Hand-over note, visit to a maker of handling components

The customer sells grippers and slides through dealers. Their range lacks a two-finger angular air gripper, to be listed at 30 mm bore and driven by air both ways, because some users grip parts from the inside. Small machine builders will hang it on robot wrists and pick-and-place slides. They expect 600 a year and want a works cost of no more than €90.

**Work**
- Payload 0.5 kg at 5 bar, held at the finger ends.
- Plants supply 2 to 7 bar, filtered but not oiled.
- A throttled stroke takes about 0.1 s, at up to 30 cycles a minute over two shifts.
- Between the bare finger ends: 30 mm or less when shut, 50 mm or more when open.
- Indoor assembly work, dry, at room temperature.

**Room and weight**
- No more than 150 mm long, 60 mm wide and 40 mm thick, and 90 mm over the opened fingers, without fittings.
- Under 650 g, since it rides on small arms.

**What it must fit**
- Existing plates under a broad face: M4 screws from above or M5 from below, two of them 39 mm apart, with two 4 mm dowels at the same spacing, 10 mm further forward.
- Existing plates behind it: two M5 screws 42 mm apart, with two 4 mm dowels 32 mm apart and 13.5 mm below the axis.
- M5 air fittings.
- 4 mm round magnetic switches, one for each end of the stroke. Users want to change them with the gripper still bolted down by its rear.
- The users' own jaws: two M4 screws in each finger, 12 mm apart.

**Service**
Dealers do the repairs. They want to renew every seal with ordinary hand tools, without disturbing jaws that a user has set. It is delivered bare, without fittings, hoses or switches.

---

## What 30 mm of bore has to do

With a 10 mm rod, the closing side has π/4 × (30² − 10²) = 628 mm². That gives 314 N at 5 bar and 440 N at 7 bar. Opening uses 707 mm²: 353 N and 495 N.

For 0.5 kg I assume friction of 0.2 and a fourfold reserve. Each finger must then press with 0.5 × 9.81 × 4 / (2 × 0.2) = 49 N.

The hardest case is one finger meeting the work first. It takes the whole piston force, and its tilted arm pushes the rod sideways. At 7 bar and full opening that is 495 / cos 15° = 512 N on one arm and 495 × 5.75 / 21.5 = 132 N across the rod.

## Turning piston force into grip

| Choice | Taken | Weighed | Why it loses |
|---|---|---|---|
| Drive | Forked rod, rollers in slotted arms | Two links side by side | With 8 mm eyes the arms end 4 mm off centre: 17.5 mm instead of 21.5, so 50 N falls to 41 N |
| Contact | 6 mm rollers on a 4 mm pin | Bare pin in the slots | It rubs on a line; a roller moves the rubbing to a bore 3.4 mm long |
| Rear closure | Cap inside the bore, held by a ring | Bolted cover | It would lie between the gripper and the rear plate, and need both hole patterns again |
| Body stock | Round bar | Extruded profile | It needs a die, and the bore, slot and holes still have to be cut |

Each finger is a bell crank with a 21.5 mm arm and a 48 mm blade. Its moment is lowest with the fingers parallel: 314 / 2 × 21.5 = 3.4 N m at 5 bar. I estimate 2.4 N m after friction, which is 2.4 / 0.048 = 50 N at the tip.

A stroke of 7.6 mm swings each finger from 4.9° inward to 15.0° outward. The ends close to 25.9 mm and open to 58.8 mm. The brief alone needs about 4.6 mm; the rest allows for users' jaws.

## Two arms through one fork

Both arms must reach the centre line. Each is thinned to 3.1 mm on one side of its middle plane, so they pass with 0.4 mm between them. The right finger is the left one turned over. One drawing and one set of fixtures for 1,200 pieces help toward €90.

The fork's 7 mm gap holds two 3.4 mm rollers. Its throat lies 9 mm behind the drive pin and clears the tilted arms by about 0.8 mm at full opening. Its flats, 11.8 mm apart in a 12.1 mm slot, keep the rod from turning.

Under 512 N, the 3.4 × 3.1 mm section beside the arm's slot sees 512 × 2.8 / 6.0 = about 240 MPa. Normalised C45 yields at about 340 MPa. That covers a single load only: fatigue, with the notch effect of the slot's round end, is still to be worked out.

## Carrying the sideways push

The rod runs in a 12 mm bronze bush, and the piston on a PTFE guide ring. At full opening the drive pin is 31 mm ahead of the bush's middle, and the guide ring 29 mm behind it.

- Bush: 132 × 60 / 29 = 273 N, over 10 × 12 mm: 2.3 MPa.
- Guide ring: 273 − 132 = 141 N, over 30 × 3.9 mm: 1.2 MPa.

Under this load the piston's metal stays about 0.2 mm clear of the bore.

## Pivots at the very edge

The pivots stand 43 mm apart in a 52 mm body, which gives the arms their length but leaves 1.5 mm of wall beside each 6 mm hole. Stepped pins are pressed into both cheeks. A shoulder stops them. With 0.020 mm of interference that wall would see an estimated 265 MPa, but bar is guaranteed only to 240 MPa. The fit therefore leaves 0.001 to 0.015 mm, and at most 265 × 15 / 20 = 199 MPa from the fit alone.

Friction alone could let a pin rise, which would free a finger and its load. So each pin reaches 1.85 mm below the lower cheek, where the head leaves 3 mm, and carries a retaining ring there. With the ring off, a drift from below removes the pin.

With the work at the outer jaw screw, 42 mm out, one finger presses with up to 512 × 22.26 / 42 = 271 N. Its pin then carries √(512² + 271²) = 580 N, or 580 / (5.97 × 12) = 8 MPa in the finger's bore.

## Body and air

The rear M5 holes, 42 mm apart, leave 2.5 mm outside their threads at a width of 52 mm. A thickness of 36 mm leaves 3 mm beside the bore and 2.5 mm where it widens round the rear port; there 7 bar causes 0.7 × 15.5 / 2.5 = 4.3 MPa.

The broad-face screws lie 56 mm from the rear, ahead of the 45 mm deep bore. One 4.2 mm hole clears M4 from above and is the tapping size for M5 from below.

Both ports are in the right side. Their 2 mm drillings pass up to 5.4 cm³ in 0.1 s, at 5,400 / 0.1 / 3.14 = 17 m/s. Round the rear drilling the bore widens to 31 mm, so the piston seal meets no sharp edge when fitted.

The left side has two switch slots. Their lips are cut away over the first 26 mm, so a switch drops in from the side. A ferrite ring in the piston works the switches.

## Pieces at 600 a year

| Piece | Material | Process | What that asks of the shape |
|---|---|---|---|
| Body | aluminium 6061-T6 | turned, milled, anodised | cylinder details all cut from the rear |
| Finger (2) | steel C45 | milled, locally hardened, ground, blackened | flat outline, one lap |
| Pivot pin (2) | stainless 420 | turned, hardened, ground | centres, wheel run-out |
| Rod | stainless 303 | turned, milled, ground | run-out before the fork |
| Roller (2) | 100Cr6 | turned, hardened, ground | plain ring |
| Piston, rear cap | aluminium 6061-T6 | turned; piston also tapped off centre, then anodised | round features, save for the pulling threads |
| Bumper (2) | TPU | moulded | mould parts on the bead |
| Label | PET | laser-cut film | none |

Steel would bring the body from about 314 g to 314 × 7.85 / 2.7 = 913 g, over the limit for the whole gripper. Cutting the metal pieces from bar leaves the bumper's small mould as the only forming tool.

The bush, seals, shim, retaining rings, guide ring, magnet, drive pin and piston screw are bought, mostly in standard sizes that dealers can stock.

## Assembly, and a dealer's repair

1. Press in the bush from the rear.
2. Stack the rollers in the fork, back up the upper prong with a spacer, and press in the drive pin.
3. Feed the rod in from the head. Slide the fingers in from the sides, press in their pins and push a ring onto each pin from the front.
4. From the rear, fit the rod seal, shim and clip, then the piston with its rings and bumpers.
5. Tighten the M5 piston screw to 5 N m with threadlocker. Its preload, 5 / (0.2 × 0.005) = 5 kN, is ten times the piston force.
6. Fit the cap and its ring, then the label.

For a repair, the supply is shut off and any trapped air is let out by hand first. Then the ring comes out, an M3 screw draws the cap, and the piston is unscrewed and drawn off the rod. Two M3 threads beside its screw give a hold on it, which its smooth rear face would not. Every seal is then reached from the rear, with rod, fingers and jaws in place. Grease applied at assembly replaces oil in the air. There are no cables or hoses inside.

## Check against the brief

| Target | Verdict |
|---|---|
| 30 mm bore, driven both ways | Met |
| 0.5 kg at 5 bar | To be tested: 50 N estimated against 49 N |
| 2 to 7 bar, unoiled | To be tested, above all seal friction at 2 bar |
| 0.1 s stroke | To be tested |
| 30 cycles a minute, two shifts, dry and indoors | To be tested for wear; fatigue of the finger's arm to be calculated |
| Gap ≤ 30 mm shut, ≥ 50 mm open | Met: 25.9 and 58.8 mm |
| 150 × 60 × 40 mm | Met: 131 × 52 × 36 mm |
| 90 mm over opened fingers | Met: 76 mm |
| Under 650 g | Met on an estimate of 560 g; to be weighed |
| Plates, fittings, jaw screws | Met: underneath, M4/M5 holes and 4 mm dowels each 39 mm apart, the dowels 10 mm further forward; behind, M5 42 mm apart and 4 mm dowels 32 mm apart, 13.5 mm below the axis; M5 ports; two M4 12 mm apart in each finger |
| Magnetic switches | They fit, and those up to 24 mm long can be changed from the side; switching to be tested, with about 7 mT estimated at the slots |
| Seals renewed with hand tools, jaws untouched | To be tested: the jaws stay untouched, but the rod seal's clip lies 46.5 mm deep beside the rod. A rear-mounted gripper must first leave its plate |
| €90 | Not costed; served by the shared finger design, bar stock and standard bought parts. Works cost at 600 a year must be worked out |

Points that stay open, and limits of use:

- At the tightest pin fit, the 1.5 mm wall may reach an estimated 199 MPa against the 240 MPa to which bar is guaranteed. The finger's load of up to 580 N on the pin comes on top: the joint stress must be calculated. This must be tested.
- At the loosest pin fit there is hardly any friction, so the pivot pins rely on their rings. A dealer who takes a ring off must put one back, and the instructions must say so.
- The finger slot has no wiper, so chips can get in.
- Without air the fingers can be pushed open. Nothing holds the load. The instructions must require a pilot-operated check valve with a hand vent at each port, and how long the trapped air holds 0.5 kg must be tested.
- Jaws that reach beyond the finger ends lower the payload.

Release waits for the tests, calculations and costing named above.

design.py (build123d, millimetres) builds the pieces and their assembly, and ends with product, the parts list, where each made piece names the folder of its shop programs. Its other words: bodies: what moves as one, the first standing still; joins: how the copies of a body hold; joints: a tree, each at 0 in the pose drawn; flexible: thin and springy; stops: copies that meet at the end of a range; loops: pins that close a linkage; cables: drawn only; order: each copy with the way it comes from, and how far; show: about six seconds of the product at work; stands: false if it is held, hung or bolted down; mounted: what a wall, door or bench holds; along: threaded on before the wire is fixed; part_of: the larger machine; in_place: wound, tied or threaded where it sits; yearly: how many are made in a year; spec: the ratings, loads, sizes and flows of such a product; drives: what moves each axis; tools: tool points with their payload; tolerances: datums, sizes and fits that matter, by piece.

FILE: design.py
"""Pneumatic angular gripper: two fingers, 30 mm bore, double acting.

The piston pushes and pulls a forked rod; two rollers in the fork swing the fingers, which are bell cranks.
Body, cap, piston and rod lie along their own Z, from the rear toward the fingers.
"""

from math import atan, cos, degrees, pi, radians, sin, sqrt, tan

from build123d import *


BORE = 30
PLAY = 0.03  # clearance of ground and reamed fits
LEAD = 0.3  # lead-in chamfer of holes and seats
PIN_GRIP = 0.02  # interference of the drive pin; the limits of pin and hole leave 0.006 of it at the least
PIVOT_GRIP = 0.015  # the thin walls beside the pivot pins bear no more; the limits leave 0.001 at the least
TAP_DRILL = {3: 2.5, 4: 3.3, 5: 4.2}
REAM_STOCK = 0.2  # on the diameter

# Body: round bar, turned to two diameters and milled to four flats
WIDTH, THICK, LENGTH = 52, 36, 100
TAIL_D, TAIL_L, BARREL_D = 57, 50.5, 61
STEP_Z, STEP_CHAMFER = 75, 1
HEAD_T, HEAD_CLIP, HEAD_EDGE = 30, 4.5, 0.4
SLOT_W = 12.1  # before anodising; open at the front and the sides; its floor lies level with the step
POCKET_W, POCKET_R, POCKET_Z = 18, 4.5, 68  # room for the fork
PIVOT_X, PIVOT_Z, PIVOT_D, PIVOT_SINK = 21.5, 83, 6, 0.5
SPIGOT_D, SPIGOT_SINK_ANGLE = 4.5, 118  # the lower cheek's hole is smaller, and stops the pin's shoulder
MOUNT_X, MOUNT_Z, MOUNT_BORE_D, MOUNT_BORE_L = 19.5, 56, 8, 4.5  # counterbores for ISO 4762 M4
MOUNT_M, MOUNT_THREAD, MOUNT_EDGE = 5, 10, 0.15  # the same holes take M5 screws from the underside
REAR_X, REAR_M, REAR_THREAD, REAR_DRILL = 21, 5, 8, 10.5  # end mounting
DOWEL_D, DOWEL_L, DOWEL_DRILL = 4, 6, 7  # H7 holes for the host's ISO 8734 dowels, two in each mounting face
DOWEL_Z, REAR_DOWEL_X, REAR_DOWEL_Y = 66, 16, -13.5  # in the underside they lie in line with the screws
PORT_ZS, PORT_M, PORT_THREAD, PORT_DRILL = (16, 43), 5, 5.5, 7.5  # M5 x 0.8 air ports (open, close)
PORT_SEAT_D, PORT_SEAT_L, PORT_WAY_D = 9, 0.5, 2  # gasket seat and air drilling
SWITCH_X, SWITCH_Y, SWITCH_D, SWITCH_L = -19, 7.5, 4.2, 48  # C-slots for 4 mm round switches, where the magnet gives 7 mT
SWITCH_DEPTH, SWITCH_MOUTH = 2.5, 2.5  # from a slot's lips to its axis, and between the lips
CHANNEL_W, CHANNEL_L = 4.6, 49  # each slot lies in the floor of a channel for the lead and the screwdriver
WINDOW_L = 26  # here the lips are cut away: a switch drops in from the side with the rear bolted down

# Cylinder, from the rear inward
RING_Z, RING_GROOVE_D, RING_GROOVE_W = 2.6, 32.7, 1.3  # groove for DIN 472 31 x 1.2
SEAT_D, SEAT_ANGLE = 31, 20  # both O-rings pass the mouth untouched; the cap's seat cone leads them into the bore
RELIEF_W = 2.8  # round the rear port the bore widens to the seat's size, so that no seal meets the drilling's edge
BORE_L = 45
CLIP_D, CLIP_EDGE, CLIP_GROOVE_D, CLIP_GROOVE_W = 19, 1.5, 20, 1.1  # bore and groove for DIN 472 19 x 1
SHIM_BORE, SHIM_D, SHIM_T, SHIM_PLAY = 12, 18, 1, 0.1  # DIN 988 12 x 18 x 1, between that clip and the rod seal
GLAND_D, GLAND_L = 14, 3.2  # recess for a lip seal 10 x 14 x 2.8, open to the cylinder
BUSH_D, BUSH_L, BUSH_GRIP, BUSH_LEAD = 13, 12, 0.03, 0.6  # sintered bush 10 x 13 x 12, s7 in an H7 seat
BUSH_OVERSIZE = 0.03  # its bore is E7 as sold; pressed in on a 10 m5 sizing mandrel, it closes to 10 H7
ROD_WAY_D = 11.5  # stops the bush, and leaves a face for a drift

# Rear cap and retaining ring
CAP_L, CAP_RIM = 8.6, 2  # the rim lies in the seat, the plug with its O-ring in the bore
CAP_PLAY, CAP_FLOAT = 0.12, 0.25  # across and along, before anodising; air and piston keep the cap on the ring
PULL_M, PULL_THREAD, PULL_DRILL = 3, 4.5, 6  # blind thread to draw the cap for a change of seals
CAP_ORING, CAP_GROOVE_D, CAP_GROOVE_W, CAP_GROOVE_Z = (27, 1.5), 27.65, 2, 4.8
RING_T, RING_BACK, RING_TIP, RING_LUG, RING_EYE, RING_GAP = 1.2, 3.2, 1.8, 5.2, 2.5, 7  # DIN 472 31 x 1.2
CLIP_T, CLIP_BACK, CLIP_TIP, CLIP_LUG, CLIP_EYE, CLIP_GAP = 1, 2.2, 1.3, 4.1, 2, 4.5  # DIN 472 19 x 1

# Piston
PISTON_L, PISTON_PLAY = 23, 0.5  # only the guide ring and the seal touch the bore
NECK_D, NECK_REAR, NECK_FRONT = 28.5, 4, 2  # the necks let air in at the ends of the stroke
GUIDE_BORE, GUIDE_T, GUIDE_W, GUIDE_SPLIT = 26.9, 1.5, 3.9, 2
GUIDE_GROOVE_W, GUIDE_Z = 4, 5.7  # ISO 10766 groove
PISTON_ORING, SEAL_GROOVE_D, SEAL_GROOVE_W, SEAL_GROOVE_Z = (25.5, 2.5), 25.6, 3.2, 11
MAGNET_D, MAGNET_BORE, MAGNET_W, MAGNET_SPLIT = 29, 22, 3.8, 1
MAGNET_GROOVE_W, MAGNET_Z = 4, 15.5
SOCKET_Z = 16  # the rod's end bears here
JOINT_ORING, JOINT_GROOVE_D, JOINT_GROOVE_W, JOINT_GROOVE_Z = (10, 1.5), 12.3, 2, 17.5
SCREW_M, SCREW_L, SCREW_HEAD_D, SCREW_KEY = 5, 12, 8.5, 4  # ISO 4762 M5 x 12
SCREW_HOLE_D, SCREW_BORE_D, SCREW_SEAT_Z = 5.5, 10, 11
BUMPER_D, BUMPER_BORE, BUMPER_T, BUMPER_SUNK, BUMPER_PLAY = 25, 19.6, 3, 2, 0.2
BEAD_D, BEAD_T, UNDERCUT_D, UNDERCUT_W = 26, 0.9, 26.3, 1.1  # the bumper's bead snaps behind a lip of the piston
VENTS, VENT_W, VENT_DEPTH = 3, 3, 0.5  # air passes a seated bumper
PULL_X = 7.8  # two threads like the cap's, between screw and bumper, draw the piston off the rod

# Rod and rollers
ROD_D, ROD_LEAD, ROD_LEAD_ANGLE, ROD_THREAD, ROD_DRILL = 10, 1.2, 20, 9, 12
ROD_RELIEF_D, ROD_RELIEF_W = 9.4, 2  # run-out for the grinding wheel
FORK_D, FORK_T, FORK_GAP, FORK_CHAMFER = 15, 11.8, 7, 0.5
FORK_NOSE, FORK_THROAT, FORK_BACK = 4.5, 9, 12  # each from the drive pin; the throat clears the arms with the bumper squeezed
DRIVE_PIN_D = 4  # needle roller DIN 5402 4 x 11.8, pressed flush into both prongs
ROLLER_D, ROLLER_L, ROLLER_EDGE = 6, 3.4, 0.2
ROD_SEAL_L, ROD_SEAL_BACK, ROD_SEAL_LIP, ROD_SEAL_FLARE = 2.8, 1.2, 0.6, 0.2

# Finger: pivot along Z, blade toward -Y, arm toward +X
FINGER_W, FINGER_T, FINGER_L, TIP_CHAMFER = 9, 12, 48, 0.5
ARM_W, ARM_L, ARM_ROOT, ARM_TIP_R = 12, 24.5, 12, 1
HEEL_R, THROAT_R = 4.5, 3.5
LAP_LOW, LAP_HIGH, LAP_ROOT_R = 0.2, 3.3, 0.5  # the two arms pass each other inside the fork
ARM_SLOT_X = 21  # centre of the slot's round end
JAW_M, JAW_PITCH, JAW_END = 4, 12, 6  # M4 threads for the user's jaws

# Pivot pin and label
PIN_L, PIN_CHAMFER, PIN_CENTRE_D = 29.5, 0.5, 1
COLLAR_L, PIN_LEAD = 7.8, 0.8  # collar and spigot are pressed into the cheeks; each has a tapered lead
PIN_RELIEF_R, PIN_RELIEF_DEPTH = 0.5, 0.2  # run-out for the grinding wheel at the shoulder
PIN_TAIL_D, PIN_TAIL_L = 4.3, 2.1  # beyond PIN_L, the pin reaches out under the lower cheek
PIN_GROOVE_Z, PIN_GROOVE_W = -1.1, 0.64  # the ring's groove in that tail
PIN_RING_D, PIN_RING_BORE, PIN_RING_T, PIN_RING_MOUTH = 7.3, 3.2, 0.6, 2.7  # DIN 6799 3.2, for shafts of 4 to 5
GREASE_R, GREASE_DEPTH = 1.5, 0.3  # a groove in the middle of the journal stores grease
LABEL_W, LABEL_H, LABEL_T, LABEL_R, LABEL_Z = 30, 13.5, 0.2, 2, 86

# Motion
POSE = -3.5  # each finger's angle from parallel; opening is positive
OVERTRAVEL = 1.85  # rod travel from parallel fingers to the closed stop
RATED_BAR, MOST_BAR = 5, 7

# Sizes that follow
RING_GROOVE_END = RING_Z + RING_GROOVE_W
CAP_Z = RING_Z + RING_T
CAP_FACE_Z = CAP_Z + CAP_L
SEAT_CONE_L = (SEAT_D - BORE) / 2 / tan(radians(SEAT_ANGLE))
CAP_D = SEAT_D - CAP_PLAY
PLUG_D = BORE - CAP_PLAY
SEAT_Z = CAP_Z + CAP_RIM + CAP_FLOAT - CAP_PLAY / 2 / tan(radians(SEAT_ANGLE))
RELIEF_Z, RELIEF_END = PORT_ZS[0] - RELIEF_W / 2, PORT_ZS[0] + RELIEF_W / 2
CLIP_Z = BORE_L + CLIP_EDGE
SHIM_Z, SHIM_SEAT_D = CLIP_Z + CLIP_GROOVE_W, SHIM_D + SHIM_PLAY
GLAND_Z = SHIM_Z + SHIM_T
BUSH_Z = GLAND_Z + GLAND_L
BUSH_END = BUSH_Z + BUSH_L
SPIGOT_L = (PIN_L - SLOT_W) / 2
PISTON_D = BORE - PISTON_PLAY
NECK_STEP = (PISTON_D - NECK_D) / 2
BUMPER_PROUD = BUMPER_T - BUMPER_SUNK
STROKE = BORE_L - CAP_FACE_Z - PISTON_L - 2 * BUMPER_PROUD
PISTON_SHUT_Z = CAP_FACE_Z + BUMPER_PROUD
ROD_PIN_Z = PIVOT_Z - OVERTRAVEL - PISTON_SHUT_Z - SOCKET_Z
ROD_SHANK_L, ROD_L = ROD_PIN_Z - FORK_BACK, ROD_PIN_Z + FORK_NOSE
ROD_TIP_D = ROD_D - PLAY - 2 * ROD_LEAD * tan(radians(ROD_LEAD_ANGLE))
JAW_YS = (JAW_END - FINGER_L, JAW_END + JAW_PITCH - FINGER_L)
TRAVEL = OVERTRAVEL + PIVOT_X * tan(radians(POSE))
SHUT_ANGLE = degrees(atan(-OVERTRAVEL / PIVOT_X))
OPEN_ANGLE = degrees(atan((STROKE - OVERTRAVEL) / PIVOT_X))
CLOSING_AREA = pi / 4 * (BORE**2 - ROD_D**2)

# The finger's outline, clockwise, each corner with its radius
FINGER_OUTLINE = [
    (-FINGER_W / 2, ARM_W / 2, HEEL_R),
    (ARM_L, ARM_W / 2, ARM_TIP_R),
    (ARM_L, -ARM_W / 2, ARM_TIP_R),
    (FINGER_W / 2, -ARM_W / 2, THROAT_R),
    (FINGER_W / 2, TIP_CHAMFER - FINGER_L, 0),
    (FINGER_W / 2 - TIP_CHAMFER, -FINGER_L, 0),
    (TIP_CHAMFER - FINGER_W / 2, -FINGER_L, 0),
    (-FINGER_W / 2, TIP_CHAMFER - FINGER_L, 0),
]

ON_BASE = (Align.CENTER, Align.CENTER, Align.MIN)
UNDER_FACE = (Align.CENTER, Align.CENTER, Align.MAX)


def half_section(*points):
    """Half the section of a turned shape, from (diameter, z) points."""
    with BuildSketch(Plane.XZ) as section:
        Polygon(*[(d / 2, z) for d, z in points], align=None)
    return section.sketch


def drilled(d, depth, angle=140):
    """The room that a drill leaves under z = 0: full size down to depth, then its point."""
    with BuildPart() as room:
        revolve(half_section((0, 0), (d, 0), (d, -depth), (0, -depth - d / 2 / tan(radians(angle / 2)))), Axis.Z)
    return room.part


def tapped(m, thread, depth):
    """The room of a blind tapped hole under z = 0, with its chamfer."""
    with BuildPart() as room:
        revolve(half_section((0, 0), (m + 2 * LEAD, 0), (m, -LEAD), (m, -thread), (0, -thread)), Axis.Z)
        add(drilled(TAP_DRILL[m], depth))
    return room.part


def reamed(d, length, depth):
    """The room of a blind reamed hole under z = 0, with its chamfer."""
    with BuildPart() as room:
        revolve(half_section((0, 0), (d + 2 * LEAD, 0), (d, -LEAD), (d, -length), (0, -length)), Axis.Z)
        add(drilled(d - REAM_STOCK, depth))
    return room.part


def make_body():
    tapped_mount = tapped(MOUNT_M, MOUNT_THREAD, THICK / 2)
    tapped_rear = tapped(REAR_M, REAR_THREAD, REAR_DRILL)
    tapped_port = tapped(PORT_M, PORT_THREAD, PORT_DRILL)
    dowel_hole = reamed(DOWEL_D, DOWEL_L, DOWEL_DRILL)
    switch_bore = drilled(SWITCH_D, SWITCH_L)
    cylinder = half_section(
        (0, 0), (SEAT_D + 2 * LEAD, 0), (SEAT_D, 2 * LEAD),
        (SEAT_D, RING_Z), (RING_GROOVE_D, RING_Z), (RING_GROOVE_D, RING_GROOVE_END), (SEAT_D, RING_GROOVE_END),
        (SEAT_D, SEAT_Z), (BORE, SEAT_Z + SEAT_CONE_L),
        (BORE, RELIEF_Z - SEAT_CONE_L), (SEAT_D, RELIEF_Z), (SEAT_D, RELIEF_END), (BORE, RELIEF_END + SEAT_CONE_L), (BORE, BORE_L),
        (CLIP_D + 2 * LEAD, BORE_L), (CLIP_D, BORE_L + LEAD), (CLIP_D, CLIP_Z), (CLIP_GROOVE_D, CLIP_Z), (CLIP_GROOVE_D, SHIM_Z),
        (SHIM_SEAT_D, SHIM_Z), (SHIM_SEAT_D, GLAND_Z), (GLAND_D + LEAD, GLAND_Z), (GLAND_D, GLAND_Z + LEAD), (GLAND_D, BUSH_Z),
        (BUSH_D + LEAD, BUSH_Z), (BUSH_D, BUSH_Z + LEAD), (BUSH_D, BUSH_END), (ROD_WAY_D, BUSH_END), (ROD_WAY_D, STEP_Z), (0, STEP_Z),
    )
    top = Plane((0, THICK / 2, 0), x_dir=(1, 0, 0), z_dir=(0, 1, 0))
    bottom = Plane.XZ.offset(THICK / 2)
    rear = Plane((0, 0, 0), x_dir=(1, 0, 0), z_dir=(0, 0, -1))
    with BuildPart() as body:
        # Head, with clipped corners and broken edges
        with BuildSketch(Plane.XZ) as head:
            with Locations((0, STEP_Z)):
                Rectangle(WIDTH, LENGTH - STEP_Z, align=(Align.CENTER, Align.MIN))
            chamfer(head.vertices().group_by(Axis.Y)[-1], HEAD_CLIP)
        extrude(amount=HEAD_T / 2, both=True)
        chamfer([e for e in body.edges() if abs(e.center().Y) > 1 and e.center().Z > STEP_Z + 1], HEAD_EDGE)

        # Cylinder block: its corners are what is left of the turned diameters
        for d, start, end in ((TAIL_D, 0, TAIL_L), (BARREL_D, TAIL_L, STEP_Z)):
            with BuildSketch(Plane.XY.offset(start)):
                Rectangle(WIDTH, THICK)
                Circle(d / 2, mode=Mode.INTERSECT)
            extrude(amount=end - start)
        with BuildSketch(Plane.YZ):
            with Locations((THICK / 2, STEP_Z), (-THICK / 2, STEP_Z)):
                RegularPolygon(STEP_CHAMFER, 4)
        extrude(amount=WIDTH / 2, both=True, mode=Mode.SUBTRACT)

        # Cap seat, bore with its port relief, the rod seal's recess and the bush seat
        revolve(cylinder, Axis.Z, mode=Mode.SUBTRACT)

        # Finger slot with its lead-ins, fork pocket and pivot holes
        with Locations((0, 0, STEP_Z)):
            Box(WIDTH, SLOT_W, LENGTH - STEP_Z, align=ON_BASE, mode=Mode.SUBTRACT)
        with BuildSketch(Plane.YZ):
            with Locations((0, LENGTH)):
                RegularPolygon(SLOT_W / 2 + HEAD_EDGE, 4)
        extrude(amount=WIDTH / 2, both=True, mode=Mode.SUBTRACT)
        with BuildSketch(Plane.XY.offset(STEP_Z)):
            with Locations((-WIDTH / 2, 0), (WIDTH / 2, 0)):
                RegularPolygon(SLOT_W / 2 + HEAD_EDGE, 4)
        extrude(amount=LENGTH - STEP_Z, mode=Mode.SUBTRACT)
        with BuildSketch(Plane.XY.offset(POCKET_Z)):
            RectangleRounded(POCKET_W, SLOT_W, POCKET_R)
        extrude(amount=STEP_Z - POCKET_Z, mode=Mode.SUBTRACT)
        for x in (-PIVOT_X, PIVOT_X):
            with Locations(Plane((x, HEAD_T / 2, PIVOT_Z), z_dir=(0, 1, 0))):
                CounterSinkHole(PIVOT_D / 2, PIVOT_D / 2 + PIVOT_SINK, HEAD_T / 2, 90)
            with Locations(Plane((x, -SLOT_W / 2, PIVOT_Z), z_dir=(0, 1, 0))):
                CounterSinkHole(SPIGOT_D / 2, SPIGOT_D / 2 + LEAD, HEAD_T / 2, SPIGOT_SINK_ANGLE)
            with Locations(Plane((x, -HEAD_T / 2, PIVOT_Z), z_dir=(0, -1, 0))):
                CounterSinkHole(SPIGOT_D / 2, SPIGOT_D / 2 + LEAD, HEAD_T / 2, 90)

        # Mounting and dowel holes: in the broad faces, and in the rear
        with Locations(top), Locations((-MOUNT_X, -MOUNT_Z), (MOUNT_X, -MOUNT_Z)):
            CounterSinkHole(MOUNT_BORE_D / 2, MOUNT_BORE_D / 2 + LEAD, MOUNT_BORE_L, 90)
            with Locations((0, 0, -MOUNT_BORE_L)):
                CounterSinkHole(TAP_DRILL[MOUNT_M] / 2, TAP_DRILL[MOUNT_M] / 2 + MOUNT_EDGE, THICK / 2, 90)
        with Locations(bottom), Locations((-MOUNT_X, MOUNT_Z), (MOUNT_X, MOUNT_Z)):
            add(tapped_mount, mode=Mode.SUBTRACT)
        with Locations(rear), Locations((-REAR_X, 0), (REAR_X, 0)):
            add(tapped_rear, mode=Mode.SUBTRACT)
        with Locations(bottom), Locations((-MOUNT_X, DOWEL_Z), (MOUNT_X, DOWEL_Z)):
            add(dowel_hole, mode=Mode.SUBTRACT)
        with Locations(rear), Locations((-REAR_DOWEL_X, -REAR_DOWEL_Y), (REAR_DOWEL_X, -REAR_DOWEL_Y)):
            add(dowel_hole, mode=Mode.SUBTRACT)

        # Air ports in the right side
        with Locations(Plane.YZ.offset(WIDTH / 2 - PORT_SEAT_L)), Locations(*[(0, z) for z in PORT_ZS]):
            Cylinder(PORT_SEAT_D / 2, PORT_SEAT_L, align=ON_BASE, mode=Mode.SUBTRACT)
            add(tapped_port, mode=Mode.SUBTRACT)
            Cylinder(PORT_WAY_D / 2, (WIDTH - BORE) / 2, align=UNDER_FACE, mode=Mode.SUBTRACT)

        # Switch slots in the left side: the round bore, then channel, mouth and drop-in window
        with Locations(rear), Locations((SWITCH_X, -SWITCH_Y), (SWITCH_X, SWITCH_Y)):
            add(switch_bore, mode=Mode.SUBTRACT)
        for width, length, floor in ((CHANNEL_W, CHANNEL_L, SWITCH_X - SWITCH_DEPTH), (SWITCH_MOUTH, SWITCH_L, SWITCH_X), (CHANNEL_W, WINDOW_L, SWITCH_X)):
            with BuildSketch(Plane.YZ.offset(floor)):
                with Locations((-SWITCH_Y, 0), (SWITCH_Y, 0)):
                    SlotOverall(2 * length, width, rotation=90)
            extrude(amount=-WIDTH / 2, mode=Mode.SUBTRACT)
    return body.part


def make_finger():
    """One piece serves both sides: the right finger is the left one turned over."""
    with BuildPart() as finger:
        with BuildSketch() as outline:
            Polygon(*[(x, y) for x, y, _ in reversed(FINGER_OUTLINE)], align=None)
            for x, y, r in FINGER_OUTLINE:
                if r:
                    fillet(outline.vertices().sort_by_distance((x, y, 0))[0], r)
            with Locations(((ARM_SLOT_X + ARM_L) / 2, 0)):
                SlotCenterToCenter(ARM_L - ARM_SLOT_X, ROLLER_D, mode=Mode.SUBTRACT)
            chamfer(outline.vertices().sort_by_distance((ARM_L, 0, 0))[:2], LEAD)
        extrude(amount=FINGER_T / 2, both=True)

        # The arm is thinned to a lap on one side of the middle plane
        with BuildSketch(Plane.XZ):
            with Locations((ARM_ROOT, LAP_HIGH), (ARM_ROOT, LAP_LOW - FINGER_T)):
                RectangleRounded(ARM_L, FINGER_T, LAP_ROOT_R, align=(Align.MIN, Align.MIN))
        extrude(amount=ARM_W, both=True, mode=Mode.SUBTRACT)

        # Pivot bore, chamfered at both ends, and jaw threads, chamfered on the outer side
        for side in (1, -1):
            with Locations(Plane((0, 0, side * FINGER_T / 2), z_dir=(0, 0, side))):
                CounterSinkHole(PIVOT_D / 2, PIVOT_D / 2 + LEAD, FINGER_T / 2, 90)
        with Locations(*[Plane((-FINGER_W / 2, y, 0), z_dir=(-1, 0, 0)) for y in JAW_YS]):
            CounterSinkHole(JAW_M / 2, JAW_M / 2 + LEAD, FINGER_W, 90)
    return finger.part


def make_pivot_pin():
    """From below: tail with the ring's groove, spigot, shoulder, the journal on which the finger turns, and collar."""
    spigot, journal, collar = SPIGOT_D + PIVOT_GRIP, PIVOT_D - PLAY, PIVOT_D + PIVOT_GRIP
    groove_end = PIN_GROOVE_Z + PIN_GROOVE_W
    section = half_section(
        (0, PIN_CENTRE_D / 2 - PIN_TAIL_L), (PIN_CENTRE_D, -PIN_TAIL_L), (PIN_TAIL_D - 2 * LEAD, -PIN_TAIL_L), (PIN_TAIL_D, LEAD - PIN_TAIL_L),
        (PIN_TAIL_D, PIN_GROOVE_Z), (PIN_RING_BORE, PIN_GROOVE_Z), (PIN_RING_BORE, groove_end), (PIN_TAIL_D, groove_end),
        (PIN_TAIL_D, 0), (spigot, PIN_LEAD), (spigot, SPIGOT_L),
        (journal, SPIGOT_L), (journal, PIN_L - COLLAR_L - PIN_LEAD), (collar, PIN_L - COLLAR_L),
        (collar, PIN_L - PIN_CHAMFER), (PIVOT_D - 2 * PIN_CHAMFER, PIN_L), (PIN_CENTRE_D, PIN_L), (0, PIN_L - PIN_CENTRE_D / 2),
    )
    with BuildPart() as pin:
        revolve(section, Axis.Z)

        # Relief under the shoulder, and grease groove
        with BuildSketch(Plane.XZ):
            with Locations((SPIGOT_D / 2 - PIN_RELIEF_DEPTH, SPIGOT_L)):
                SlotOverall(PIVOT_D, 2 * PIN_RELIEF_R, align=(Align.MIN, Align.MAX))
            with Locations((PIVOT_D / 2 - GREASE_DEPTH + GREASE_R, PIN_L / 2)):
                Circle(GREASE_R)
        revolve(axis=Axis.Z, mode=Mode.SUBTRACT)
    return pin.part


def groove(outer, inner, z, width):
    """The section of a plain ring groove that starts at z."""
    return half_section((inner, z), (outer, z), (outer, z + width), (inner, z + width))


def make_piston():
    front = PISTON_L - NECK_FRONT
    section = half_section(
        (SCREW_HOLE_D, SCREW_SEAT_Z), (SCREW_BORE_D, SCREW_SEAT_Z), (SCREW_BORE_D, BUMPER_SUNK + LEAD), (SCREW_BORE_D + 2 * LEAD, BUMPER_SUNK),
        (BUMPER_D, BUMPER_SUNK), (BUMPER_D, LEAD), (BUMPER_D + 2 * LEAD, 0),
        (NECK_D - 2 * LEAD, 0), (NECK_D, LEAD), (NECK_D, NECK_REAR),
        (PISTON_D, NECK_REAR + NECK_STEP), (PISTON_D, front - NECK_STEP),
        (NECK_D, front), (NECK_D, PISTON_L - LEAD), (NECK_D - 2 * LEAD, PISTON_L),
        (BUMPER_D + 2 * LEAD, PISTON_L), (BUMPER_D, PISTON_L - LEAD), (BUMPER_D, PISTON_L - BUMPER_SUNK),
        (ROD_D + 2 * LEAD, PISTON_L - BUMPER_SUNK), (ROD_D, PISTON_L - BUMPER_SUNK - LEAD),
        (ROD_D, SOCKET_Z), (SCREW_HOLE_D, SOCKET_Z),
    )
    grooves = [
        groove(BORE, GUIDE_BORE, GUIDE_Z, GUIDE_GROOVE_W),
        groove(BORE, SEAL_GROOVE_D, SEAL_GROOVE_Z, SEAL_GROOVE_W),
        groove(BORE, MAGNET_BORE, MAGNET_Z, MAGNET_GROOVE_W),
        groove(JOINT_GROOVE_D, SCREW_HOLE_D, JOINT_GROOVE_Z, JOINT_GROOVE_W),
        groove(UNDERCUT_D, BUMPER_BORE, BUMPER_SUNK - UNDERCUT_W, UNDERCUT_W),
        groove(UNDERCUT_D, BUMPER_BORE, PISTON_L - BUMPER_SUNK, UNDERCUT_W),
    ]
    thread = tapped(PULL_M, PULL_THREAD, PULL_DRILL)
    with BuildPart() as piston:
        revolve(section, Axis.Z)
        for cut in grooves:
            revolve(cut, Axis.Z, mode=Mode.SUBTRACT)
        with Locations(*[Location((x, 0, BUMPER_SUNK), (180, 0, 0)) for x in (-PULL_X, PULL_X)]):
            add(thread, mode=Mode.SUBTRACT)
    return piston.part


def make_rod():
    shank, relief_z = ROD_D - PLAY, ROD_SHANK_L - ROD_RELIEF_W
    section = half_section(
        (0, 0), (ROD_TIP_D, 0), (shank, ROD_LEAD), (shank, relief_z), (ROD_RELIEF_D, relief_z), (ROD_RELIEF_D, ROD_SHANK_L),
        (FORK_D - 2 * FORK_CHAMFER, ROD_SHANK_L), (FORK_D, ROD_SHANK_L + FORK_CHAMFER),
        (FORK_D, ROD_L - FORK_CHAMFER), (FORK_D - 2 * FORK_CHAMFER, ROD_L), (0, ROD_L),
    )
    thread = tapped(SCREW_M, ROD_THREAD, ROD_DRILL)
    with BuildPart() as rod:
        revolve(section, Axis.Z)
        with Locations(Rotation(180, 0, 0)):
            add(thread, mode=Mode.SUBTRACT)

        # Fork: two flats that run between the cheeks, the gap with its lead-in, and the seat of the drive pin
        Box(2 * FORK_D, FORK_T, ROD_L, align=ON_BASE, mode=Mode.INTERSECT)
        with Locations((0, 0, ROD_PIN_Z - FORK_THROAT)):
            Box(2 * FORK_D, FORK_GAP, ROD_L, align=ON_BASE, mode=Mode.SUBTRACT)
        with BuildSketch(Plane.YZ):
            with Locations((0, ROD_L)):
                RegularPolygon(FORK_GAP / 2 + LEAD, 4)
        extrude(amount=FORK_D, both=True, mode=Mode.SUBTRACT)
        with Locations(Plane((0, FORK_T / 2, ROD_PIN_Z), z_dir=(0, 1, 0))):
            CounterSinkHole((DRIVE_PIN_D - PIN_GRIP) / 2, DRIVE_PIN_D / 2 + LEAD, FORK_T, 90)
    return rod.part


def make_roller():
    with BuildPart() as roller:
        Cylinder((ROLLER_D - PLAY) / 2, ROLLER_L, align=ON_BASE)
        chamfer(roller.edges().filter_by(GeomType.CIRCLE), ROLLER_EDGE)
        with Locations((0, 0, ROLLER_L)):
            CounterSinkHole((DRIVE_PIN_D + PLAY) / 2, DRIVE_PIN_D / 2 + LEAD, ROLLER_L, 90)
    return roller.part


def make_cap():
    section = half_section(
        (0, 0), (CAP_D - 2 * LEAD, 0), (CAP_D, LEAD), (CAP_D, CAP_RIM), (PLUG_D, CAP_RIM + SEAT_CONE_L),
        (PLUG_D, CAP_L - 2 * LEAD), (PLUG_D - 2 * LEAD, CAP_L), (0, CAP_L),
    )
    seal_groove = groove(SEAT_D, CAP_GROOVE_D, CAP_GROOVE_Z, CAP_GROOVE_W)
    thread = tapped(PULL_M, PULL_THREAD, PULL_DRILL)
    with BuildPart() as cap:
        revolve(section, Axis.Z)
        revolve(seal_groove, Axis.Z, mode=Mode.SUBTRACT)
        with Locations(Rotation(180, 0, 0)):
            add(thread, mode=Mode.SUBTRACT)
    return cap.part


def make_bumper():
    with BuildPart() as bumper:
        Cylinder(BEAD_D / 2, BEAD_T, align=ON_BASE)
        chamfer(bumper.edges().sort_by(Axis.Z)[0], LEAD)
        Cylinder((BUMPER_D - BUMPER_PLAY) / 2, BUMPER_T, align=ON_BASE)
        Hole(BUMPER_BORE / 2)
        with Locations((0, 0, BUMPER_T)), PolarLocations((BUMPER_D + BUMPER_BORE) / 4, VENTS, 180 / VENTS):
            Box(BUMPER_D - BUMPER_BORE, VENT_W, VENT_DEPTH, align=UNDER_FACE, mode=Mode.SUBTRACT)
    return bumper.part


def make_label():
    with BuildPart() as label:
        with BuildSketch():
            RectangleRounded(LABEL_W, LABEL_H, LABEL_R)
        extrude(amount=LABEL_T)
    return label.part


# Bought parts


def make_bush():
    """At its sizes as sold."""
    outer, bore = BUSH_D + BUSH_GRIP, ROD_D + BUSH_OVERSIZE
    section = half_section(
        (ROD_D + 2 * LEAD, 0), (BUSH_D - LEAD, 0), (outer, BUSH_LEAD), (outer, BUSH_L - BUSH_LEAD),
        (BUSH_D - LEAD, BUSH_L), (ROD_D + 2 * LEAD, BUSH_L), (bore, BUSH_L - LEAD), (bore, LEAD),
    )
    with BuildPart() as bush:
        revolve(section, Axis.Z)
    return bush.part


def make_rod_seal():
    """U-cup with its lips at z = 0, toward the pressure; they flare into rod and recess."""
    inner, outer, root = ROD_D - 2 * ROD_SEAL_FLARE, GLAND_D + 2 * ROD_SEAL_FLARE, ROD_SEAL_L - ROD_SEAL_BACK
    section = half_section(
        (inner, 0), (inner + 2 * ROD_SEAL_LIP, 0), (ROD_D + 2 * ROD_SEAL_LIP, root),
        (GLAND_D - 2 * ROD_SEAL_LIP, root), (outer - 2 * ROD_SEAL_LIP, 0), (outer, 0),
        (GLAND_D, root), (GLAND_D, ROD_SEAL_L), (ROD_D, ROD_SEAL_L), (ROD_D, root),
    )
    with BuildPart() as seal:
        revolve(section, Axis.Z)
    return seal.part


def make_oring(bore, cord):
    with BuildPart() as ring:
        Torus((bore + cord) / 2, cord / 2)
    return ring.part


def make_shim():
    with BuildPart() as shim:
        Cylinder(SHIM_D / 2, SHIM_T, align=ON_BASE)
        Hole(SHIM_BORE / 2)
    return shim.part


def split_ring(d, bore, width, split):
    with BuildPart() as ring:
        Cylinder(d / 2, width, align=ON_BASE)
        Hole(bore / 2)
        Box(split, d, width, align=(Align.CENTER, Align.MIN, Align.MIN), mode=Mode.SUBTRACT)
    return ring.part


def make_magnet():
    return split_ring(MAGNET_D, MAGNET_BORE, MAGNET_W, MAGNET_SPLIT)


def make_guide_ring():
    return split_ring(GUIDE_BORE + 2 * GUIDE_T, GUIDE_BORE, GUIDE_W, GUIDE_SPLIT)


def make_pin_ring():
    """As it sits in its groove, with the mouth toward +Y."""
    return split_ring(PIN_RING_D, PIN_RING_BORE, PIN_RING_T, PIN_RING_MOUTH)


def make_drive_pin():
    with BuildPart() as pin:
        Cylinder(DRIVE_PIN_D / 2, FORK_T)
        chamfer(pin.edges().filter_by(GeomType.CIRCLE), LEAD)
    return pin.part


def make_screw():
    with BuildPart() as screw:
        Cylinder(SCREW_HEAD_D / 2, SCREW_M, align=ON_BASE)
        Cylinder(SCREW_M / 2, SCREW_L, align=UNDER_FACE)
        rims = screw.edges().filter_by(GeomType.CIRCLE).sort_by(Axis.Z)
        chamfer([rims[0], rims[-1]], SCREW_M / 10)
        with BuildSketch(Plane.XY.offset(SCREW_M)):
            RegularPolygon(SCREW_KEY / 2, 6, major_radius=False)
        extrude(amount=-0.55 * SCREW_M, mode=Mode.SUBTRACT)
    return screw.part


def circlip(groove_d, thick, back, tip, lug_d, eye_d, gap):
    """An internal ring as it sits in its groove, with the gap toward +Y."""
    outer, lug = groove_d / 2, lug_d / 2
    eye_x = gap / 2 + lug
    eye_y = sqrt((outer - lug - LEAD) ** 2 - eye_x**2)
    with BuildPart() as ring:
        with BuildSketch():
            Circle(outer)
            with Locations((0, (back - tip) / 2)):
                Circle(outer - (back + tip) / 2, mode=Mode.SUBTRACT)
            Rectangle(gap + lug, outer + 1, align=(Align.CENTER, Align.MIN), mode=Mode.SUBTRACT)
            with Locations((-eye_x, eye_y), (eye_x, eye_y)):
                Circle(lug)
                Circle(eye_d / 2, mode=Mode.SUBTRACT)
        extrude(amount=thick)
    return ring.part


def make_retaining_ring():
    return circlip(RING_GROOVE_D, RING_T, RING_BACK, RING_TIP, RING_LUG, RING_EYE, RING_GAP)


def make_seal_clip():
    return circlip(CLIP_GROOVE_D, CLIP_T, CLIP_BACK, CLIP_TIP, CLIP_LUG, CLIP_EYE, CLIP_GAP)


# Places: the gripper lies on a broad face, the step at y = 0, the fingers toward -y
AXIS_Z = THICK / 2
PISTON_Z = PISTON_SHUT_Z + TRAVEL
PIVOT_Y = STEP_Z - PIVOT_Z
DRIVE_PIN_Y = PIVOT_Y + OVERTRAVEL - TRAVEL
TURN = radians(-POSE)


def on_axis(z, turned=False):
    """A place on the cylinder's axis, z from the rear face."""
    return Location((0, STEP_Z - z, AXIS_Z), (-90 if turned else 90, 0, 0))


if __name__ == "__main__":
    finger, pivot_pin, pin_ring, roller, bumper = make_finger(), make_pivot_pin(), make_pin_ring(), make_roller(), make_bumper()
    assembly = Compound(children=[
        on_axis(0) * make_body(),  # Body-1
        Location((0, STEP_Z - LABEL_Z, AXIS_Z + HEAD_T / 2)) * make_label(),  # Label-1
        Location((-PIVOT_X, PIVOT_Y, AXIS_Z), (0, 0, -POSE)) * finger,  # Finger-1
        Location((PIVOT_X, PIVOT_Y, AXIS_Z), (0, 180, -POSE)) * finger,  # Finger-2
        *[Location((x, PIVOT_Y, AXIS_Z - PIN_L / 2)) * pivot_pin for x in (-PIVOT_X, PIVOT_X)],  # Pivot pin
        *[Location((x, PIVOT_Y, AXIS_Z - PIN_L / 2 + PIN_GROOVE_Z)) * pin_ring for x in (-PIVOT_X, PIVOT_X)],  # Pin ring
        on_axis(BUSH_Z) * make_bush(),  # Rod bush-1
        on_axis(BUSH_Z - ROD_SEAL_L) * make_rod_seal(),  # Rod seal-1
        on_axis(SHIM_Z) * make_shim(),  # Seal shim-1
        on_axis(SHIM_Z - CLIP_T) * make_seal_clip(),  # Seal clip-1
        on_axis(PISTON_Z + SOCKET_Z) * make_rod(),  # Rod-1
        Location((0, DRIVE_PIN_Y, AXIS_Z)) * make_drive_pin(),  # Drive pin-1
        *[Location((0, DRIVE_PIN_Y, AXIS_Z + side * FORK_GAP / 4 - ROLLER_L / 2)) * roller for side in (1, -1)],  # Roller
        on_axis(PISTON_Z) * make_piston(),  # Piston-1
        on_axis(PISTON_Z + SCREW_SEAT_Z, turned=True) * make_screw(),  # Piston screw-1
        on_axis(PISTON_Z + GUIDE_Z + (GUIDE_GROOVE_W - GUIDE_W) / 2) * make_guide_ring(),  # Guide ring-1
        on_axis(PISTON_Z + SEAL_GROOVE_Z + SEAL_GROOVE_W / 2) * make_oring(*PISTON_ORING),  # Piston seal-1
        on_axis(PISTON_Z + JOINT_GROOVE_Z + JOINT_GROOVE_W / 2) * make_oring(*JOINT_ORING),  # Joint O-ring-1
        on_axis(PISTON_Z + MAGNET_Z + (MAGNET_GROOVE_W - MAGNET_W) / 2) * make_magnet(),  # Magnet-1
        on_axis(PISTON_Z + BUMPER_SUNK, turned=True) * bumper,  # Bumper-1
        on_axis(PISTON_Z + PISTON_L - BUMPER_SUNK) * bumper,  # Bumper-2
        on_axis(CAP_Z) * make_cap(),  # Rear cap-1
        on_axis(CAP_Z + CAP_GROOVE_Z + CAP_GROOVE_W / 2) * make_oring(*CAP_ORING),  # Cap O-ring-1
        on_axis(RING_Z) * make_retaining_ring(),  # Retaining ring-1
    ])

REAR, FRONT, UP = [0, 1, 0], [0, -1, 0], [0, 0, 1]
SHUT, OPEN = -TRAVEL, STROKE - TRAVEL
FINGER_RANGE = [SHUT_ANGLE - POSE, OPEN_ANGLE - POSE]
LEFT_ROLLER, RIGHT_ROLLER = ([0, DRIVE_PIN_Y, AXIS_Z + side * FORK_GAP / 4] for side in (1, -1))
GRIP_X = PIVOT_X - FINGER_W / 2 * cos(TURN) + JAW_YS[0] * sin(TURN)
GRIP_Y = PIVOT_Y + FINGER_W / 2 * sin(TURN) + JAW_YS[0] * cos(TURN)
RATED_N, MOST_N = (round(CLOSING_AREA * bar / 10) for bar in (RATED_BAR, MOST_BAR))
GRIP_N = round(MOST_N / 2 * PIVOT_X / -JAW_YS[0])

product = {
    "name": "Pneumatic angular gripper, 30 mm bore",
    "yearly": 600,
    "pieces": {
        "Body": {"folder": "body", "material": "aluminium 6061-T6", "finish": "#96978c anodised aluminium"},
        "Finger": {"folder": "finger", "material": "steel C45", "finish": "blackened steel"},
        "Pivot pin": {"folder": "pivot_pin", "material": "stainless steel 420", "finish": "stainless steel"},
        "Label": {"folder": "label", "material": "PET", "finish": "#16289a plastic"},
        "Piston": {"folder": "piston", "material": "aluminium 6061-T6", "finish": "#96978c anodised aluminium"},
        "Rod": {"folder": "rod", "material": "stainless steel 303", "finish": "stainless steel",
                "threads": [{"male": False, "d": SCREW_M, "pitch": 0.8, "from": [0, 0, 0], "to": [0, 0, ROD_THREAD]}]},
        "Roller": {"folder": "roller", "material": "bearing steel 100Cr6", "finish": "steel"},
        "Rear cap": {"folder": "rear_cap", "material": "aluminium 6061-T6", "finish": "aluminium"},
        "Bumper": {"folder": "bumper", "material": "TPU", "finish": "#c98a2b plastic"},
        "Rod bush": {"bought": "oil-filled sintered bronze plain bush 10 E7 x 13 s7 x 12", "material": "sintered bronze", "finish": "bronze", "grams": 4.3},
        "Rod seal": {"bought": "pneumatic rod lip seal, NBR U-cup 10 x 14 x 2.8", "material": "rubber NBR", "finish": "black rubber", "grams": 0.2},
        "Seal shim": {"bought": "shim ring DIN 988 12 x 18 x 1", "material": "stainless steel 304", "finish": "stainless steel", "grams": 1.1},
        "Seal clip": {"bought": "internal retaining ring DIN 472 19 x 1", "material": "spring steel", "finish": "nickel", "grams": 0.8, "flexible": True},
        "Guide ring": {"bought": "split piston guide ring for a 30 bore, groove 26.9 x 4", "material": "PTFE", "finish": "#5b5148 plastic", "grams": 1.1, "flexible": True},
        "Drive pin": {"bought": "hardened and ground needle roller DIN 5402 4 x 11.8", "material": "bearing steel 100Cr6", "finish": "steel", "grams": 1.2},
        "Pin ring": {"bought": "retaining washer for shafts DIN 6799 3.2", "material": "spring steel", "finish": "nickel", "grams": 0.1, "flexible": True},
        "Piston screw": {"bought": f"ISO4762 M{SCREW_M}x{SCREW_L}", "finish": "stainless steel"},
        "Piston seal": {"bought": "ORING {}x{}".format(*PISTON_ORING), "material": "rubber NBR"},
        "Joint O-ring": {"bought": "ORING {}x{}".format(*JOINT_ORING), "material": "rubber NBR"},
        "Cap O-ring": {"bought": "ORING {}x{}".format(*CAP_ORING), "material": "rubber NBR"},
        "Magnet": {"bought": "split rubber-bonded ferrite magnet ring 29 x 22 x 3.8, axial, Br 0.24 T", "material": "rubber NBR", "finish": "#4a3b34 plastic", "grams": 3.9},
        "Retaining ring": {"bought": "internal retaining ring DIN 472 31 x 1.2", "material": "spring steel", "finish": "nickel", "grams": 2.1, "flexible": True},
    },
    "bodies": {
        "housing": ["Body-1"],
        "piston": ["Piston-1", "Rod-1", "Piston screw-1", "Guide ring-1", "Piston seal-1", "Joint O-ring-1", "Magnet-1", "Bumper-1", "Bumper-2", "Drive pin-1"],
        "left roller": ["Roller-1"],
        "right roller": ["Roller-2"],
        "left finger": ["Finger-1"],
        "right finger": ["Finger-2"],
    },
    "joins": [
        ["Rod bush-1", "Body-1", "press"],
        # Each pivot pin is tight in both cheeks and stops on its shoulder; with its ring off, a drift from below takes it out
        ["Pivot pin-1", "Body-1", "press"],
        ["Pivot pin-2", "Body-1", "press"],
        ["Drive pin-1", "Rod-1", "press"],
        ["Piston screw-1", "Rod-1", "glue"],  # medium threadlocker, 5 N m
        ["Bumper-1", "Piston-1", "snap"],
        ["Bumper-2", "Piston-1", "snap"],
        ["Label-1", "Body-1", "glue"],  # self-adhesive
    ],
    # Thin walls allow the pivot pins little interference: holes and pins are held one grade closer than usual
    "tolerances": {
        "Body": {"features": [
            {"at": [x, side * (SLOT_W + HEAD_T) / 4, PIVOT_Z], "size": "H6"} for x in (-PIVOT_X, PIVOT_X) for side in (1, -1)
        ]},
        "Pivot pin": {"features": [
            {"at": [(d + PIVOT_GRIP) / 2, 0, z], "size": "h5"} for d, z in ((SPIGOT_D, SPIGOT_L / 2), (PIVOT_D, PIN_L - COLLAR_L / 2))
        ]},
    },
    "joints": [
        {"name": "piston", "type": "slide", "on": "housing", "moves": "piston", "at": [0, STEP_Z - BORE_L, AXIS_Z], "axis": FRONT, "range": [SHUT, OPEN]},
        {"name": "left finger", "type": "hinge", "on": "housing", "moves": "left finger", "at": [-PIVOT_X, PIVOT_Y, AXIS_Z], "axis": [0, 0, -1], "range": FINGER_RANGE},
        {"name": "right finger", "type": "hinge", "on": "housing", "moves": "right finger", "at": [PIVOT_X, PIVOT_Y, AXIS_Z], "axis": UP, "range": FINGER_RANGE},
        {"name": "left roller", "type": "hinge", "on": "piston", "moves": "left roller", "at": LEFT_ROLLER, "axis": UP},
        {"name": "right roller", "type": "hinge", "on": "piston", "moves": "right roller", "at": RIGHT_ROLLER, "axis": UP},
    ],
    "stops": [
        {"joint": "piston", "at": SHUT, "between": ["Bumper-1", "Rear cap-1"]},
        {"joint": "piston", "at": OPEN, "between": ["Bumper-2", "Body-1"]},
    ],
    "loops": [
        {"between": ["left finger", "left roller"], "type": "slot", "at": LEFT_ROLLER, "axis": UP, "along": [cos(TURN), sin(TURN), 0]},
        {"between": ["right finger", "right roller"], "type": "slot", "at": RIGHT_ROLLER, "axis": UP, "along": [-cos(TURN), sin(TURN), 0]},
    ],
    # Closing force of the cylinder at 5 and 7 bar, before seal friction; a throttled stroke takes 0.1 s
    "drives": [{"joint": "piston", "by": ["Body-1", "Piston-1"], "rated": RATED_N, "peak": MOST_N, "speed": 75, "brake": False}],
    "tools": [{"on": "Finger-1", "at": [-GRIP_X, GRIP_Y, AXIS_Z], "payload_kg": 0.5}],
    # Supply: filtered air at 2 to 7 bar from the host's 5/2 valve; the rear port opens, the front port closes.
    # The gripper is sold without fittings, tubes or switches, so it has no electric rail and no lead.
    "cables": [],
    # Greased for life, so the air needs no oil. Seal grease: lithium soap NLGI 1, fit for NBR. Joint grease: lithium EP NLGI 2 with MoS2.
    "order": [
        {"put": ["Body-1"]},
        {"put": ["Rod bush-1"], "from": REAR, "travel": 70},  # on the sizing mandrel
        # The rod lies on a flat. The rollers, with joint grease, are stacked on its lower prong;
        # the press's sprung 3.9 pilot rises through them, and retreats before the drive pin.
        # The press's forked spacer fills the gap round the rollers and backs the upper prong until the pin is home.
        {"group": "rod", "steps": [
            {"put": ["Rod-1"]},
            {"put": ["Roller-2"], "from": FRONT, "travel": 15},
            {"put": ["Roller-1"], "from": FRONT, "travel": 15},
            {"put": ["Drive pin-1"], "from": UP, "travel": 15},
        ]},
        {"put": ["@rod"], "from": FRONT, "travel": 80},
        # Joint grease in each finger's slot and bore, on its flanks, and in the groove of its pin
        {"put": ["Finger-1"], "from": [-cos(TURN), -sin(TURN), 0], "travel": 35},
        {"put": ["Finger-2"], "from": [cos(TURN), -sin(TURN), 0], "travel": 35},
        {"put": ["Pivot pin-1", "Pivot pin-2"], "from": UP, "travel": 35},
        {"put": ["Pin ring-1", "Pin ring-2"], "from": FRONT, "travel": 25},
        # Seal grease on the bore, the rod, the guide ring and every seal. The rod seal goes over the rod's end,
        # heel first, and is changed the same way, with rod, bush and fingers in place.
        {"put": ["Rod seal-1"], "from": REAR, "travel": 60},
        {"put": ["Seal shim-1"], "from": REAR, "travel": 55},
        {"put": ["Seal clip-1"], "from": REAR, "travel": 55},
        {"group": "piston", "steps": [
            {"put": ["Piston-1"]},
            {"put": ["Joint O-ring-1"], "from": FRONT, "travel": 10},
            {"put": ["Magnet-1"], "in_place": "opened"},
            {"put": ["Piston seal-1"], "from": REAR, "travel": 18},
            {"put": ["Guide ring-1"], "in_place": "opened"},
            {"put": ["Bumper-1"], "from": REAR, "travel": 8},
            {"put": ["Bumper-2"], "from": FRONT, "travel": 8},
        ]},
        {"put": ["@piston"], "from": REAR, "travel": 45},
        {"put": ["Piston screw-1"], "from": REAR, "travel": 40},
        {"group": "cap", "steps": [
            {"put": ["Rear cap-1"]},
            {"put": ["Cap O-ring-1"], "from": FRONT, "travel": 8},
        ]},
        {"put": ["@cap"], "from": REAR, "travel": 20},
        {"put": ["Retaining ring-1"], "from": REAR, "travel": 10},
        {"put": ["Label-1"], "from": UP, "travel": 10},
    ],
    "show": [
        {"move": {"piston": OPEN}, "seconds": 1.2},
        {"move": {"piston": SHUT}, "seconds": 1.2},
        {"move": {"piston": SHUT}, "seconds": 0.6},
        {"move": {"piston": OPEN}, "seconds": 0.8},
        {"move": {"piston": OVERTRAVEL - TRAVEL}, "seconds": 0.8},
        {"move": {"piston": OPEN}, "seconds": 0.7},
        {"move": {"piston": 0}, "seconds": 0.7},
    ],
    "stands": False,
    "mounted": ["Body-1"],
    "part_of": "robot arm",
    "spec": {
        "size": [PIVOT_Z + FINGER_L, WIDTH, THICK],
        "grams": 560,
        "mates": [["Body-1", "M5"], *[["Body-1", f"holes {2 * x:g}"] for x in (MOUNT_X, REAR_X, REAR_DOWEL_X)], ["Finger-1", "M4"], ["Finger-2", "M4"]],
        # 2.4 N m closing moment on each finger at 5 bar, after friction; each has half of the cylinder's force
        "work": [
            {"drive": "piston", "by": "fluid", "out": out, "travel": round(OPEN_ANGLE - SHUT_ANGLE, 1), "newtons": 2400, "rated": RATED_N / 2}
            for out in ("left finger", "right finger")
        ],
        "loads": [
            {"in": "Body-1", "bar": MOST_BAR},
            {"on": "Finger-1", "newtons": GRIP_N, "way": [-1, 0, 0], "at": [-GRIP_X, GRIP_Y, AXIS_Z]},
            {"on": "Finger-2", "newtons": GRIP_N, "way": [1, 0, 0], "at": [GRIP_X, GRIP_Y, AXIS_Z]},
        ],
        "flows": [
            {"of": "air", "bar": MOST_BAR, "in": [WIDTH / 2 - 2, STEP_Z - PORT_ZS[0], AXIS_Z], "out": [0, STEP_Z - CAP_FACE_Z - BUMPER_PROUD, AXIS_Z]},
            {"of": "air", "bar": MOST_BAR, "in": [WIDTH / 2 - 2, STEP_Z - PORT_ZS[1], AXIS_Z], "out": [-ROD_D, STEP_Z - PORT_ZS[1], AXIS_Z]},
        ],
    },
}
